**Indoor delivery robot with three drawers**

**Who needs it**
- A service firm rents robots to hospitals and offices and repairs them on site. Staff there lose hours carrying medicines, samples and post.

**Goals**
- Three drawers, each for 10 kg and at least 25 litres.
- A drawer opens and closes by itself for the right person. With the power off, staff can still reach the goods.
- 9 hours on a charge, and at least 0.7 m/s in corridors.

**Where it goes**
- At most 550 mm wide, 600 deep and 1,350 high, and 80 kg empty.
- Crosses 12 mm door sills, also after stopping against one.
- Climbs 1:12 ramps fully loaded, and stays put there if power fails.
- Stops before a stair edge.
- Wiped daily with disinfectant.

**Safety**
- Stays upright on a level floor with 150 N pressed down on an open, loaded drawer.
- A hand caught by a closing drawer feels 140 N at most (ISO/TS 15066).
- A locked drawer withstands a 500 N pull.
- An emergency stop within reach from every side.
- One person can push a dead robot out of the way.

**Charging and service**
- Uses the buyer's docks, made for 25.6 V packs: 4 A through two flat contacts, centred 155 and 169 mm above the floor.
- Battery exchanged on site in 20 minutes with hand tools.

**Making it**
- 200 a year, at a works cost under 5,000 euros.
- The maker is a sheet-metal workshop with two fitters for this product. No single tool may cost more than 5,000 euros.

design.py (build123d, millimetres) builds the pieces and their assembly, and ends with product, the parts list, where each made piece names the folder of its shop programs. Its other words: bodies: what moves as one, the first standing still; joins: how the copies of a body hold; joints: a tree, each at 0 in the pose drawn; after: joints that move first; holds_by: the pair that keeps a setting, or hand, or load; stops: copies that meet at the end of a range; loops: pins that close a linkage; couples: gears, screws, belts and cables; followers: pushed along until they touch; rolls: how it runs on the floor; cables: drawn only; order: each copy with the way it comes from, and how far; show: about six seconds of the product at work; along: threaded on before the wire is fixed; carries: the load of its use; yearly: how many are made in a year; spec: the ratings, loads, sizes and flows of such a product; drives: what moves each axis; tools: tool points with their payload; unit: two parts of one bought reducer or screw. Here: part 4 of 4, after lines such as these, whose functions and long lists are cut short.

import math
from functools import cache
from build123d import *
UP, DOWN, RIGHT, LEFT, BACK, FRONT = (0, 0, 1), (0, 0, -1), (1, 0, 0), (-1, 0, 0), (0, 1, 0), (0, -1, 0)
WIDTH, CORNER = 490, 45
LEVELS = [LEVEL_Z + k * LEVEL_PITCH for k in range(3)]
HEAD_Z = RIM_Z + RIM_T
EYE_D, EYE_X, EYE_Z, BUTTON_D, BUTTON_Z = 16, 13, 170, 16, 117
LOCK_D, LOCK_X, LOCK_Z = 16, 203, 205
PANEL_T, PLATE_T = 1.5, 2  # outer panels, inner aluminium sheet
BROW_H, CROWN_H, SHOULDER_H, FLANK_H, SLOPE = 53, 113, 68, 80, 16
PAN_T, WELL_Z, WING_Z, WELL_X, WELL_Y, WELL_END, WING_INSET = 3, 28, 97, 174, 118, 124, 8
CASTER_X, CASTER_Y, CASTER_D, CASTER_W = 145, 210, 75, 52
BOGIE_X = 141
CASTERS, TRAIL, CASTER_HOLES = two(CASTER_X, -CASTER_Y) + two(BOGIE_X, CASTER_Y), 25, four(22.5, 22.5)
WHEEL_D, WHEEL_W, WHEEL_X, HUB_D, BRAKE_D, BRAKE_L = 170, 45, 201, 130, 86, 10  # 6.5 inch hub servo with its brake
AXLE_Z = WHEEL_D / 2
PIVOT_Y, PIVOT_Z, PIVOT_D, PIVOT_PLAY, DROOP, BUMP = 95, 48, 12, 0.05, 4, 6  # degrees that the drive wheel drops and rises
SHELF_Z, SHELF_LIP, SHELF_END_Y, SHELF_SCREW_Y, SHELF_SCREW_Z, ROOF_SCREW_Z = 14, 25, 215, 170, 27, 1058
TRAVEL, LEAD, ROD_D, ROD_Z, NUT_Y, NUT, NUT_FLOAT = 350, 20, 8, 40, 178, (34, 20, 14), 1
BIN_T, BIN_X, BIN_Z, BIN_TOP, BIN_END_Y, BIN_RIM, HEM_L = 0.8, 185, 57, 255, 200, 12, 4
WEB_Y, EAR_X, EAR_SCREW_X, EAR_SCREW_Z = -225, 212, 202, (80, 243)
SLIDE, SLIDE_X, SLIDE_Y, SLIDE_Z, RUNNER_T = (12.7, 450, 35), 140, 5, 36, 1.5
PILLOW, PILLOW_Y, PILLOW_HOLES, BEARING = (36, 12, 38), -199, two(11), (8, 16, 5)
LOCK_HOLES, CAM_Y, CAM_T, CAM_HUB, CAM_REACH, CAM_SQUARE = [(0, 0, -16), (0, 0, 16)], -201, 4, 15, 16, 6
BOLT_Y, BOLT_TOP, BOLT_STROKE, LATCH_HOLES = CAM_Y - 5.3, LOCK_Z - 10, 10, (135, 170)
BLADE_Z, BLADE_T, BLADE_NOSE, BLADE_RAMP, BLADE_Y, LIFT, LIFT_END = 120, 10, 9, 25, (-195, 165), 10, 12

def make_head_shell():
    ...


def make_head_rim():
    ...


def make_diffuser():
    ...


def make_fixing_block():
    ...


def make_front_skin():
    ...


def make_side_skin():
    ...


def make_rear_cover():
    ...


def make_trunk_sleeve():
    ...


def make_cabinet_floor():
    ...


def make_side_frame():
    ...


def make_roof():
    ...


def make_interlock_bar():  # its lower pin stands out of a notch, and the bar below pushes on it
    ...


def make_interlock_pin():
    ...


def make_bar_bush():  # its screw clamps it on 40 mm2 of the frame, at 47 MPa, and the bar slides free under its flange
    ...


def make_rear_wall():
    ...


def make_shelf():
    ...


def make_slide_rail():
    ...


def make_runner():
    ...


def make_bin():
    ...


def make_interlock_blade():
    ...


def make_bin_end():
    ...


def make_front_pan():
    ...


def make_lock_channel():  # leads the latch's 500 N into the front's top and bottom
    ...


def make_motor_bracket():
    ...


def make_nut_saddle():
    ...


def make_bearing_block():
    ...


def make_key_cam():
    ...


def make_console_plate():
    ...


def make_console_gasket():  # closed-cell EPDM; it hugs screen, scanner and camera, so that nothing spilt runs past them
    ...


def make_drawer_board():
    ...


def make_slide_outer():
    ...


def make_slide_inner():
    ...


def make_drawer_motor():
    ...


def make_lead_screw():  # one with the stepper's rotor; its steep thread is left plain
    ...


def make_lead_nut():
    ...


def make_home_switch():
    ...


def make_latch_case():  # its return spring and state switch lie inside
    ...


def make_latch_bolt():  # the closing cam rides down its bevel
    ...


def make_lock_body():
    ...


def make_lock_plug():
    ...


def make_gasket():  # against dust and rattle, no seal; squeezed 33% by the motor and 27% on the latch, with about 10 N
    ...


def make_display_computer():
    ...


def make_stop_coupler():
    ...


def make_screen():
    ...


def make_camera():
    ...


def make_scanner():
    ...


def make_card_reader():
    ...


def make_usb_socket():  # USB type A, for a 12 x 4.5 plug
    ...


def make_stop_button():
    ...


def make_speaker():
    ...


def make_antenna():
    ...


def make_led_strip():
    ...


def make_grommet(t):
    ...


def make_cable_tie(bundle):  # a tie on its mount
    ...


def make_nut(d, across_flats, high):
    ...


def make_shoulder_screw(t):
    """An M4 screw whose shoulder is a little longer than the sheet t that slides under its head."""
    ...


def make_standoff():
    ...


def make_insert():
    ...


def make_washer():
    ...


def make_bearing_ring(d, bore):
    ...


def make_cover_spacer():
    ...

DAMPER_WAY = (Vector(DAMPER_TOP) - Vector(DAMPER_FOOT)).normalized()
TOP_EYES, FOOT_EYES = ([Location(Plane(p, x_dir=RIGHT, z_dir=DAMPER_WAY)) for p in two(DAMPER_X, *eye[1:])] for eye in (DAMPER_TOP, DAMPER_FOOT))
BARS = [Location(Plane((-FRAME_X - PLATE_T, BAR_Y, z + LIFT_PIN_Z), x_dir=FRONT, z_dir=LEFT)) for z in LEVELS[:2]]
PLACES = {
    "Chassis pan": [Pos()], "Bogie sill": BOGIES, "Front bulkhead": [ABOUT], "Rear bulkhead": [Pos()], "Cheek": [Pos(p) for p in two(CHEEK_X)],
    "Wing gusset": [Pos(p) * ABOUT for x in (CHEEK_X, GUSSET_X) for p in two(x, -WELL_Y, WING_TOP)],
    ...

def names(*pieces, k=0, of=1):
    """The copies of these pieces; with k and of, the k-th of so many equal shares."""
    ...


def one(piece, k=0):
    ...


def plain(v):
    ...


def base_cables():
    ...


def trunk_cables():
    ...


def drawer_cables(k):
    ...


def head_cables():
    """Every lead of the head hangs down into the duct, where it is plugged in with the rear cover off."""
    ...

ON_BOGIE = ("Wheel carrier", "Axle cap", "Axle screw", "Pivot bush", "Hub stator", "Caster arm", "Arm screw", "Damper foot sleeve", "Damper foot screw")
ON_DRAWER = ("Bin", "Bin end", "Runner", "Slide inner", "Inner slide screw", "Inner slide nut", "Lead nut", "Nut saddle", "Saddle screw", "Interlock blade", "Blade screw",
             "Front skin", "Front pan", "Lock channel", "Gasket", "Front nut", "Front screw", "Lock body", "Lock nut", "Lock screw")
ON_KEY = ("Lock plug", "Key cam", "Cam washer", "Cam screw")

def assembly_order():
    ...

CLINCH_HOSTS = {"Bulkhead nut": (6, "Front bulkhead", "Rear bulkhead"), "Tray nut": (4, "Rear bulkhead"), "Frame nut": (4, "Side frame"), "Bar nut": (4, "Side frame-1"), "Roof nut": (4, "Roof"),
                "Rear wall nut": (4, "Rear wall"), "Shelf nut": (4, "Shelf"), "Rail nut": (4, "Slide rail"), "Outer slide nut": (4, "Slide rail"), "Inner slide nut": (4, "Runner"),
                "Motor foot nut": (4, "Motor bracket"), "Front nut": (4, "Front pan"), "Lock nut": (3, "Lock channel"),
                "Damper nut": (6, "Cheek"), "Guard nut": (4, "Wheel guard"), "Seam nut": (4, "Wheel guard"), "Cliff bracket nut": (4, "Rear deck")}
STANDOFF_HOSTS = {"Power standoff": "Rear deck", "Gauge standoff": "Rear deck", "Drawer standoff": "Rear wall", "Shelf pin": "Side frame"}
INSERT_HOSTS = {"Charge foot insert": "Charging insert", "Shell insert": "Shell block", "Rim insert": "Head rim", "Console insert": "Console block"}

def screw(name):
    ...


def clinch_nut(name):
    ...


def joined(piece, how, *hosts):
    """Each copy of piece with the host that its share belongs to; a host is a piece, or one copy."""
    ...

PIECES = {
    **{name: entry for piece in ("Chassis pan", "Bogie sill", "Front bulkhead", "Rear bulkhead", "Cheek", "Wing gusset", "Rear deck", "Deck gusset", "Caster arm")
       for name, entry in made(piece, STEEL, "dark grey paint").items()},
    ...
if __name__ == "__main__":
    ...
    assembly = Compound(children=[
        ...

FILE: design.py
        *[place * make_nut(BUTTON_D, 19, 3) for place in PLACES["Release button nut"]],  # Release button nut
        *[place * make_cabinet_floor() for place in PLACES["Cabinet floor"]],  # Cabinet floor
        *[place * make_trunk_sleeve() for place in PLACES["Trunk sleeve"]],  # Trunk sleeve
        *[place * make_side_frame() for place in PLACES["Side frame"]],  # Side frame
        *[place * screw("Frame foot screw") for place in PLACES["Frame foot screw"]],  # Frame foot screw
        *[place * clinch_nut("Frame nut") for place in PLACES["Frame nut"]],  # Frame nut
        *[place * make_standoff() for place in PLACES["Shelf pin"]],  # Shelf pin
        *[place * make_interlock_bar() for place in PLACES["Interlock bar"]],  # Interlock bar
        *[place * make_interlock_pin() for place in PLACES["Interlock pin"]],  # Interlock pin
        *[place * clinch_nut("Bar nut") for place in PLACES["Bar nut"]],  # Bar nut
        *[place * make_bar_bush() for place in PLACES["Bar bush"]],  # Bar bush
        *[place * screw("Bar screw") for place in PLACES["Bar screw"]],  # Bar screw
        *[place * make_roof() for place in PLACES["Roof"]],  # Roof
        *[place * clinch_nut("Roof nut") for place in PLACES["Roof nut"]],  # Roof nut
        *[place * screw("Roof screw") for place in PLACES["Roof screw"]],  # Roof screw
        *[place * make_side_skin() for place in PLACES["Side skin"]],  # Side skin
        *[place * screw("Skin screw") for place in PLACES["Skin screw"]],  # Skin screw
        *[place * make_rear_wall() for place in PLACES["Rear wall"]],  # Rear wall
        *[place * screw("Rear wall screw") for place in PLACES["Rear wall screw"]],  # Rear wall screw
        *[place * clinch_nut("Rear wall nut") for place in PLACES["Rear wall nut"]],  # Rear wall nut
        *[place * make_grommet(PANEL_T) for place in PLACES["Grommet"]],  # Grommet
        *[place * make_cable_tie(14) for place in PLACES["Trunk tie"]],  # Trunk tie
        *[place * make_cable_tie(3) for place in PLACES["Latch tie"]],  # Latch tie
        *[place * make_drawer_board() for place in PLACES["Drawer board"]],  # Drawer board
        *[place * make_standoff() for place in PLACES["Drawer standoff"]],  # Drawer standoff
        *[place * screw("Drawer board screw") for place in PLACES["Drawer board screw"]],  # Drawer board screw
        *[place * make_display_computer() for place in PLACES["Display computer"]],  # Display computer
        *[place * screw("Display computer screw") for place in PLACES["Display computer screw"]],  # Display computer screw
        *[place * make_stop_coupler() for place in PLACES["Stop coupler"]],  # Stop coupler
        *[place * screw("Coupler screw") for place in PLACES["Coupler screw"]],  # Coupler screw
        *[place * make_cover_spacer() for place in PLACES["Cover spacer"]],  # Cover spacer
        *[place * make_rear_cover() for place in PLACES["Rear cover"]],  # Rear cover
        *[place * screw("Cover screw") for place in PLACES["Cover screw"]],  # Cover screw
        *[place * make_shelf() for place in PLACES["Shelf"]],  # Shelf
        *[place * clinch_nut("Shelf nut") for place in PLACES["Shelf nut"]],  # Shelf nut
        *[place * screw("Shelf screw") for place in PLACES["Shelf screw"]],  # Shelf screw
        *[place * make_slide_rail() for place in PLACES["Slide rail"]],  # Slide rail
        *[place * clinch_nut("Rail nut") for place in PLACES["Rail nut"]],  # Rail nut
        *[place * screw("Rail screw") for place in PLACES["Rail screw"]],  # Rail screw
        *[place * make_slide_outer() for place in PLACES["Slide outer"]],  # Slide outer
        *[place * make_slide_inner() for place in PLACES["Slide inner"]],  # Slide inner
        *[place * make_runner() for place in PLACES["Runner"]],  # Runner
        *[place * screw("Outer slide screw") for place in PLACES["Outer slide screw"]],  # Outer slide screw
        *[place * screw("Inner slide screw") for place in PLACES["Inner slide screw"]],  # Inner slide screw
        *[place * clinch_nut("Outer slide nut") for place in PLACES["Outer slide nut"]],  # Outer slide nut
        *[place * clinch_nut("Inner slide nut") for place in PLACES["Inner slide nut"]],  # Inner slide nut
        *[place * make_bin() for place in PLACES["Bin"]],  # Bin
        *[place * make_bin_end() for place in PLACES["Bin end"]],  # Bin end
        *[place * make_interlock_blade() for place in PLACES["Interlock blade"]],  # Interlock blade
        *[place * screw("Blade screw") for place in PLACES["Blade screw"]],  # Blade screw
        *[place * make_motor_bracket() for place in PLACES["Motor bracket"]],  # Motor bracket
        *[place * make_drawer_motor() for place in PLACES["Drawer motor"]],  # Drawer motor
        *[place * make_lead_screw() for place in PLACES["Lead screw"]],  # Lead screw
        *[place * make_lead_nut() for place in PLACES["Lead nut"]],  # Lead nut
        *[place * screw("Motor screw") for place in PLACES["Motor screw"]],  # Motor screw
        *[place * clinch_nut("Motor foot nut") for place in PLACES["Motor foot nut"]],  # Motor foot nut
        *[place * screw("Drive foot screw") for place in PLACES["Drive foot screw"]],  # Drive foot screw
        *[place * make_home_switch() for place in PLACES["Home switch"]],  # Home switch
        *[place * screw("Home screw") for place in PLACES["Home screw"]],  # Home screw
        *[place * make_nut_saddle() for place in PLACES["Nut saddle"]],  # Nut saddle
        *[place * screw("Saddle screw") for place in PLACES["Saddle screw"]],  # Saddle screw
        *[place * make_bearing_block() for place in PLACES["Bearing block"]],  # Bearing block
        *[place * make_bearing_ring(BEARING[1], 10.8) for place in PLACES["Screw bearing outer"]],  # Screw bearing outer
        *[place * make_bearing_ring(10.6, BEARING[0]) for place in PLACES["Screw bearing inner"]],  # Screw bearing inner
        *[place * make_front_skin() for place in PLACES["Front skin"]],  # Front skin
        *[place * make_front_pan() for place in PLACES["Front pan"]],  # Front pan
        *[place * make_lock_channel() for place in PLACES["Lock channel"]],  # Lock channel
        *[place * make_gasket() for place in PLACES["Gasket"]],  # Gasket
        *[place * clinch_nut("Front nut") for place in PLACES["Front nut"]],  # Front nut
        *[place * screw("Front screw") for place in PLACES["Front screw"]],  # Front screw
        *[place * make_lock_body() for place in PLACES["Lock body"]],  # Lock body
        *[place * make_lock_plug() for place in PLACES["Lock plug"]],  # Lock plug
        *[place * clinch_nut("Lock nut") for place in PLACES["Lock nut"]],  # Lock nut
        *[place * screw("Lock screw") for place in PLACES["Lock screw"]],  # Lock screw
        *[place * make_key_cam() for place in PLACES["Key cam"]],  # Key cam
        *[place * make_washer() for place in PLACES["Cam washer"]],  # Cam washer
        *[place * screw("Cam screw") for place in PLACES["Cam screw"]],  # Cam screw
        *[place * make_latch_case() for place in PLACES["Latch case"]],  # Latch case
        *[place * make_latch_bolt() for place in PLACES["Latch bolt"]],  # Latch bolt
        *[place * screw("Latch screw") for place in PLACES["Latch screw"]],  # Latch screw
        *[place * make_head_shell() for place in PLACES["Head shell"]],  # Head shell
        *[place * make_head_rim() for place in PLACES["Head rim"]],  # Head rim
        *[place * make_diffuser() for place in PLACES["Diffuser"]],  # Diffuser
        *[place * make_led_strip() for place in PLACES["LED strip"]],  # LED strip
        *[place * make_insert() for place in PLACES["Rim insert"]],  # Rim insert
        *[place * make_shoulder_screw(PLATE_T) for place in PLACES["Head stud"]],  # Head stud
        *[place * screw("Head screw") for place in PLACES["Head screw"]],  # Head screw
        *[place * make_fixing_block() for place in PLACES["Console block"]],  # Console block
        *[place * make_insert() for place in PLACES["Console insert"]],  # Console insert
        *[place * make_console_plate() for place in PLACES["Console plate"]],  # Console plate
        *[place * make_console_gasket() for place in PLACES["Console gasket"]],  # Console gasket
        *[place * screw("Console screw") for place in PLACES["Console screw"]],  # Console screw
        *[place * screw("Module screw") for place in PLACES["Module screw"]],  # Module screw
        *[place * make_screen() for place in PLACES["Screen"]],  # Screen
        *[place * make_camera() for place in PLACES["Camera"]],  # Camera
        *[place * make_scanner() for place in PLACES["Scanner"]],  # Scanner
        *[place * make_card_reader() for place in PLACES["Card reader"]],  # Card reader
        *[place * make_usb_socket() for place in PLACES["USB socket"]],  # USB socket
        *[place * make_stop_button() for place in PLACES["Stop button"]],  # Stop button
        *[place * make_nut(22, 27, 5) for place in PLACES["Stop button nut"]],  # Stop button nut
        *[place * make_speaker() for place in PLACES["Speaker"]],  # Speaker
        *[place * make_antenna() for place in PLACES["Antenna"]],  # Antenna
    ])

SIDE_NAMES, CORNERS, DRAWERS = ("left", "right"), ("front left", "front right", "rear left", "rear right"), (1, 2, 3)

product = {
    "name": "Indoor delivery robot with three drawers",
    "yearly": 200,
    "pieces": PIECES,
    "bodies": {
        "frame": names("Chassis pan"),
        **{f"{side} bogie": names(*ON_BOGIE, k=k, of=2) + names("Caster plate", "Caster screw", "Caster nut", k=2 + k, of=4) for k, side in enumerate(SIDE_NAMES)},
        **{f"{side} wheel": names("Hub rotor", "Hub tyre", k=k, of=2) for k, side in enumerate(SIDE_NAMES)},
        **{f"{side} damper {part}": [one(f"Damper {part}", k)] for k, side in enumerate(SIDE_NAMES) for part in ("body", "rod")},
        **{f"{corner} caster": [one("Caster body", k)] for k, corner in enumerate(CORNERS)},
        **{f"{corner} caster wheel": names("Caster wheel", "Caster tyre", k=k, of=4) for k, corner in enumerate(CORNERS)},
        **{f"drawer {n}": names(*ON_DRAWER, k=n - 1, of=3) for n in DRAWERS},
        **{f"lead screw {n}": names("Lead screw", "Screw bearing inner", k=n - 1, of=3) for n in DRAWERS},
        **{f"bolt {n}": [f"Latch bolt-{n}"] for n in DRAWERS},
        **{f"key {n}": names(*ON_KEY, k=n - 1, of=3) for n in DRAWERS},
        **{f"interlock {n}": names("Interlock bar", "Interlock pin", k=n - 1, of=2) for n in (1, 2)}},
    "joins": [
        *[j for piece, hosts in {  # the chassis is stitch-welded
            "Bogie sill": ("Chassis pan", "Rear bulkhead"), "Front bulkhead": ("Chassis pan",), "Rear bulkhead": ("Chassis pan",), "Cheek": ("Front bulkhead", "Rear bulkhead"),
            "Wing gusset": ("Chassis pan", "Front bulkhead"), "Rear deck": ("Rear bulkhead",), "Deck gusset": ("Rear deck", "Rear bulkhead")}.items()
          for host in hosts for j in joined(piece, "weld", host)],
        *joined("Front skin", "weld", "Front pan"), *joined("Lock channel", "weld", "Front pan"),  # stitched lap seams, and TIG along the skin's edges
        *joined("Bin end", "weld", "Bin"), *joined("Runner", "weld", "Bin"),  # spot welds
        *joined("Interlock pin", "weld", "Interlock bar"),  # plug welds
        *[j for piece, (_, *hosts) in CLINCH_HOSTS.items() for j in joined(piece, "press", *hosts)],
        *[j for piece, host in {**INSERT_HOSTS, **STANDOFF_HOSTS, "Strap stud": "Battery tray"}.items() for j in joined(piece, "press", host)],
        *joined("Pivot bush", "press", "Wheel carrier"), *joined("Screw bearing outer", "press", "Bearing block"),
        *joined("Screw bearing inner", "press", "Lead screw"),  # a push fit that floats along the screw; the motor's bearings take the thrust
        *joined("Edge strip", "clamp", "Front bulkhead", "Rear bulkhead"), *joined("Trunk tie", "glue", "Rear wall"), *joined("Hub tie", "glue", "Cheek"), *joined("Latch tie", "glue", "Side frame-2"),
        *joined("Shell block", "glue", "Front shell", "Rear shell"), *joined("Button plate", "glue", "Front shell"),
        *[j for piece in ("Console block", "Head rim", "USB socket", "Speaker", "Antenna") for j in joined(piece, "glue", "Head shell")],
        *joined("Diffuser", "glue", "Head rim"), *joined("LED strip", "glue", "Head rim"), *joined("Gasket", "glue", "Front pan"), *joined("Battery pad", "glue", "Battery"),
        *joined("Main switch", "snap", "Charging insert"), *joined("Grommet", "snap", "Rear wall"), *joined("Deck grommet", "snap", "Rear deck"), *joined("Trunk sleeve", "glue", "Cabinet floor")],
    # The bogies share out every load. Full, at 99 kg, the drive wheels bear 410 N, the front casters 325 and the rear ones 235.
    # The pivots lie 100 behind the body's centre of mass, so 59 N m (91 full) hold the nose down: the front casters stay down under 60 N at the head (90 full),
    # to 2.1 m/s2 and to 12 degrees (8 with the whole load 100 back), and a stop on the brakes in reverse pitches it 0.4 degrees at most.
    # Beyond that the dampers, 56 N m s about the pivots, ease it on to the droop buffers and down again.
    # It drives at 0.8 m/s, takes ramps at 0.4, backs at 0.3 and speeds up at 0.5 m/s2. Within 1 m of anything in its path it keeps to 0.3 m/s, and within 0.2 m to 0.1. A 15 mm step is taken rolling, at 0.4 m/s or more; met full and at top speed,
    # it pitches the robot 7 of the 20 degrees that would tip it. A stop at 1.5 m/s2, begun after 0.1 s, takes 293 mm (60 backward); the cliff sensors give 437 each way.
    # The interlock lets one drawer out at a time, and the robot backs the last 200 mm into each stop, which swings the front casters forward, as drawn.
    "joints": [
        *[joint for side, s in zip(SIDE_NAMES, (-1, 1)) for joint in (
            {"name": f"{side} bogie", "type": "hinge", "on": "frame", "moves": f"{side} bogie", "at": [s * BOGIE_X, PIVOT_Y, PIVOT_Z], "axis": RIGHT, "range": [-BUMP, DROOP]},
            {"name": f"{side} wheel", "type": "hinge", "on": f"{side} bogie", "moves": f"{side} wheel", "at": [s * WHEEL_X, 0, AXLE_Z], "axis": RIGHT})],
        *[joint for side, top, foot in zip(SIDE_NAMES, TOP_EYES, FOOT_EYES) for joint in (
            {"name": f"{side} damper eye", "type": "hinge", "on": "frame", "moves": f"{side} damper body", "at": plain(top.position), "axis": RIGHT},
            {"name": f"{side} damper", "type": "slide", "on": f"{side} damper body", "moves": f"{side} damper rod", "at": plain(foot.position), "axis": plain(DAMPER_WAY)})],
        *[joint for corner, host, (x, y, _) in zip(CORNERS, ("frame", "frame", "left bogie", "right bogie"), CASTERS) for joint in (
            {"name": f"{corner} swivel", "type": "hinge", "on": host, "moves": f"{corner} caster", "at": [x, y, WING_Z - 11], "axis": UP},
            {"name": f"{corner} roll", "type": "hinge", "on": f"{corner} caster", "moves": f"{corner} caster wheel", "at": [x, y - TRAIL, CASTER_D / 2], "axis": RIGHT})],
        *[{"name": f"interlock {n}", "type": "slide", "on": "frame", "moves": f"interlock {n}", "at": plain(bar.position), "axis": UP, "range": [0, LIFT_END]} for n, bar in enumerate(BARS, 1)],
        *[joint for n, z in zip(DRAWERS, LEVELS) for joint in (
            {"name": f"latch {n}", "type": "slide", "on": "frame", "moves": f"bolt {n}", "at": [LOCK_X, BOLT_Y, z + BOLT_TOP], "axis": DOWN, "range": [0, BOLT_STROKE]},
            {"name": f"drawer {n}", "type": "slide", "on": "frame", "moves": f"drawer {n}", "at": [0, 0, z + SLIDE_Z], "axis": FRONT, "range": [0, TRAVEL], "after": {f"latch {n}": BOLT_STROKE}},
            {"name": f"lead screw {n}", "type": "hinge", "on": "frame", "moves": f"lead screw {n}", "at": [0, SHELF_END_Y, z + ROD_Z], "axis": BACK},
            {"name": f"key {n}", "type": "hinge", "on": f"drawer {n}", "moves": f"key {n}", "at": [LOCK_X, WEB_Y, z + LOCK_Z], "axis": BACK, "range": [0, 90],
             "holds_by": [f"Lock body-{n}", f"Lock plug-{n}"]})]],
    "stops": [
        *[stop for k, side in enumerate(SIDE_NAMES) for stop in (
            {"joint": f"{side} bogie", "at": DROOP, "between": [one("Wheel carrier", k), one("Droop buffer", k)]},
            {"joint": f"{side} bogie", "at": -BUMP, "between": [one("Damper rod", k), one("Damper body", k)]})],
        *[{"joint": f"interlock {n}", "at": at, "between": [pin, "Side frame-1"]} for n, pin in ((1, "Interlock pin-1"), (2, "Interlock pin-4")) for at in (0, LIFT_END)],
        *[{"joint": f"drawer {n}", "at": at, "between": [f"Slide inner-{2 * n}", f"Slide outer-{2 * n}"]} for n in DRAWERS for at in (0, TRAVEL)],
        *[{"joint": f"latch {n}", "at": at, "between": [f"Latch bolt-{n}", f"Latch case-{n}"]} for n in DRAWERS for at in (0, BOLT_STROKE)],
        *[{"joint": f"key {n}", "at": at, "between": [f"Lock plug-{n}", f"Lock body-{n}"]} for n in DRAWERS for at in (0, 90)]],
    "loops": [{"between": [f"{side} damper rod", f"{side} bogie"], "at": plain(foot.position), "axis": RIGHT} for side, foot in zip(SIDE_NAMES, FOOT_EYES)],
    "couples": [{"follows": f"lead screw {n}", "drive": f"drawer {n}", "ratio": 360 / LEAD, "between": [f"Lead screw-{n}", f"Lead nut-{n}"], "unit": True} for n in DRAWERS],
    "followers": [{"joint": "interlock 1", "between": ["Interlock pin-1", "Interlock blade-1"], "toward": -1},
                  {"joint": "interlock 2", "between": ["Interlock pin-3", "Interlock blade-2", "Interlock bar-1"], "toward": -1}],
    "rolls": {"along": FRONT, "wheels": [*[[f"{side} wheel", one("Hub tyre", k)] for k, side in enumerate(SIDE_NAMES)],
                                         *[[f"{corner} roll", *names("Caster tyre", k=k, of=4)] for k, corner in enumerate(CORNERS)]]},
    "drives": [
        *[{"joint": f"{side} wheel", "by": names("Hub stator", "Hub rotor", k=k, of=2), "rated": 6, "peak": 18, "speed": 540, "brake": True} for k, side in enumerate(SIDE_NAMES)],
        # 0.22 N m on a 20 mm lead gives 41 N at 60%, and 50 N once the screw has run in to 73%; four fifths are left at speed. A full drawer takes 10 N to start, and 17 N to shut on its foam.
        # It opens at 120 mm/s, but closes at 60 over its whole travel, and reverses when the encoder lags 1 mm or the driver reports a fault: with 16 kg moving and the full 50 N,
        # a finger or hand (75 N/mm) caught at any opening feels 133 N at most, under the 140 N of ISO/TS 15066.
        *[{"joint": f"drawer {n}", "by": [f"Drawer motor-{n}", f"Lead screw-{n}"], "rated": 33, "peak": 41, "speed": 120} for n in DRAWERS],
        # The motor pulls the drawer in before each release, which leaves 4 N for the solenoid; without that it needs 7 N.
        *[{"joint": f"latch {n}", "by": [f"Latch case-{n}", f"Latch bolt-{n}"], "rated": 15, "peak": 20, "speed": 100} for n in DRAWERS]],
    "tools": [{"on": f"Bin-{n}", "at": [0, 0, z + BIN_Z + BIN_T], "payload_kg": 10} for n, z in zip(DRAWERS, LEVELS)],
    "carries": [{"on": [f"Bin-{n}"], "newtons": 100} for n in DRAWERS],
    # Rails: 25.6 V, 20 A from the battery, through the gauge, the main fuse and the main relay, which the rocker switch holds in.
    #   Drive rail, 25.6 V 15 A, behind two stop relays in series: servo driver (both hub motors, with their Hall and encoder wires in one cable each).
    #   It is charged through 10 ohm before the second relay closes, so no contact closes on empty capacitors.
    #   Brake rail, 25.6 V 1.3 A, a lead to each hub: the driver's brake output holds the brakes off, so any loss of power applies them, 16 N m against the 7 N m
    #   that a full load asks on a 1:12 ramp. The blue button latches them off for pushing, by its own 2 A fuse at the battery plug: it works with the stop pressed, the switch off,
    #   the main fuse blown or the computer hung, and from the charger if the pack has cut out. Its second contact makes the computer warn, and refuse to drive.
    #   Motion rail, 25.6 V 3 A, from the first stop relay through the run relay: the drawer board's three stepper drivers and three solenoid latches,
    #   one drawer at a time; each motor's cable carries its encoder wires too.
    #   Stop buttons, in series on a 1 A fuse and through the coupler in the duct: one contact of each breaks the plus of the three relays' coils, the other their minus, so either stops the robot
    #   and a crushed lead blows the fuse. The run relay cuts the motion rail in 20 ms and opens the servo driver's stop input; the driver brakes at 1.5 m/s2,
    #   and both stop relays drop about 1 s later. The run relay holds itself, so nothing restarts until the stop is released and a reset on the screen makes
    #   the navigation computer close the reset lead. By that lead it reads both contacts and the rail behind each stop relay, and gives no reset if one has stuck.
    #   Logic rail, 25.6 V 2 A: the drawer board's controller, three encoders, three latch state switches, three home switches.
    #   12 V 2 A: navigation computer, which feeds lidar, sonars, four cliff sensors and inertial sensor, and talks CAN to driver and gauge.
    #   12 V 2 A: display computer, which feeds screen, camera, scanner, reader, USB, LED strip and speakers; Ethernet to the base, RS485 to the drawer board.
    #   Charge, 29.2 V 4 A: dock strips or jack, through a fuse and a diode that keeps the strips dead. There are no fans.
    "cables": base_cables() + trunk_cables() + [c for k in range(3) for c in drawer_cables(k)] + head_cables(),
    "order": assembly_order(),
    "show": [{"move": {"roll": -500}, "seconds": 0.8}, {"light": True, "seconds": 0.1},
             *[{"move": {f"{joint} {n}": to}, "seconds": seconds} for n in (3, 2, 1) for joint, to, seconds in (
                 ("latch", BOLT_STROKE, 0.05), ("drawer", TRAVEL, 0.5), ("drawer", TRAVEL, 0.4), ("drawer", 0, 0.5), ("latch", 0, 0.05))],
             {"move": {f"{corner} swivel": 180 for corner in CORNERS}, "seconds": 0.3}, {"move": {"roll": 0}, "seconds": 0.8}],
    "spec": {"size": [WIDTH, None, HEAD_Z + CROWN_H], "grams": 60000, "volts": 25.6, "run_hours": 9,  # the mass is an estimate
             "loads": [{"on": "Key cam-3", "newtons": 500, "way": BACK, "at": [LOCK_X, CAM_Y, LEVELS[2] + BOLT_TOP - 3]}]},
}
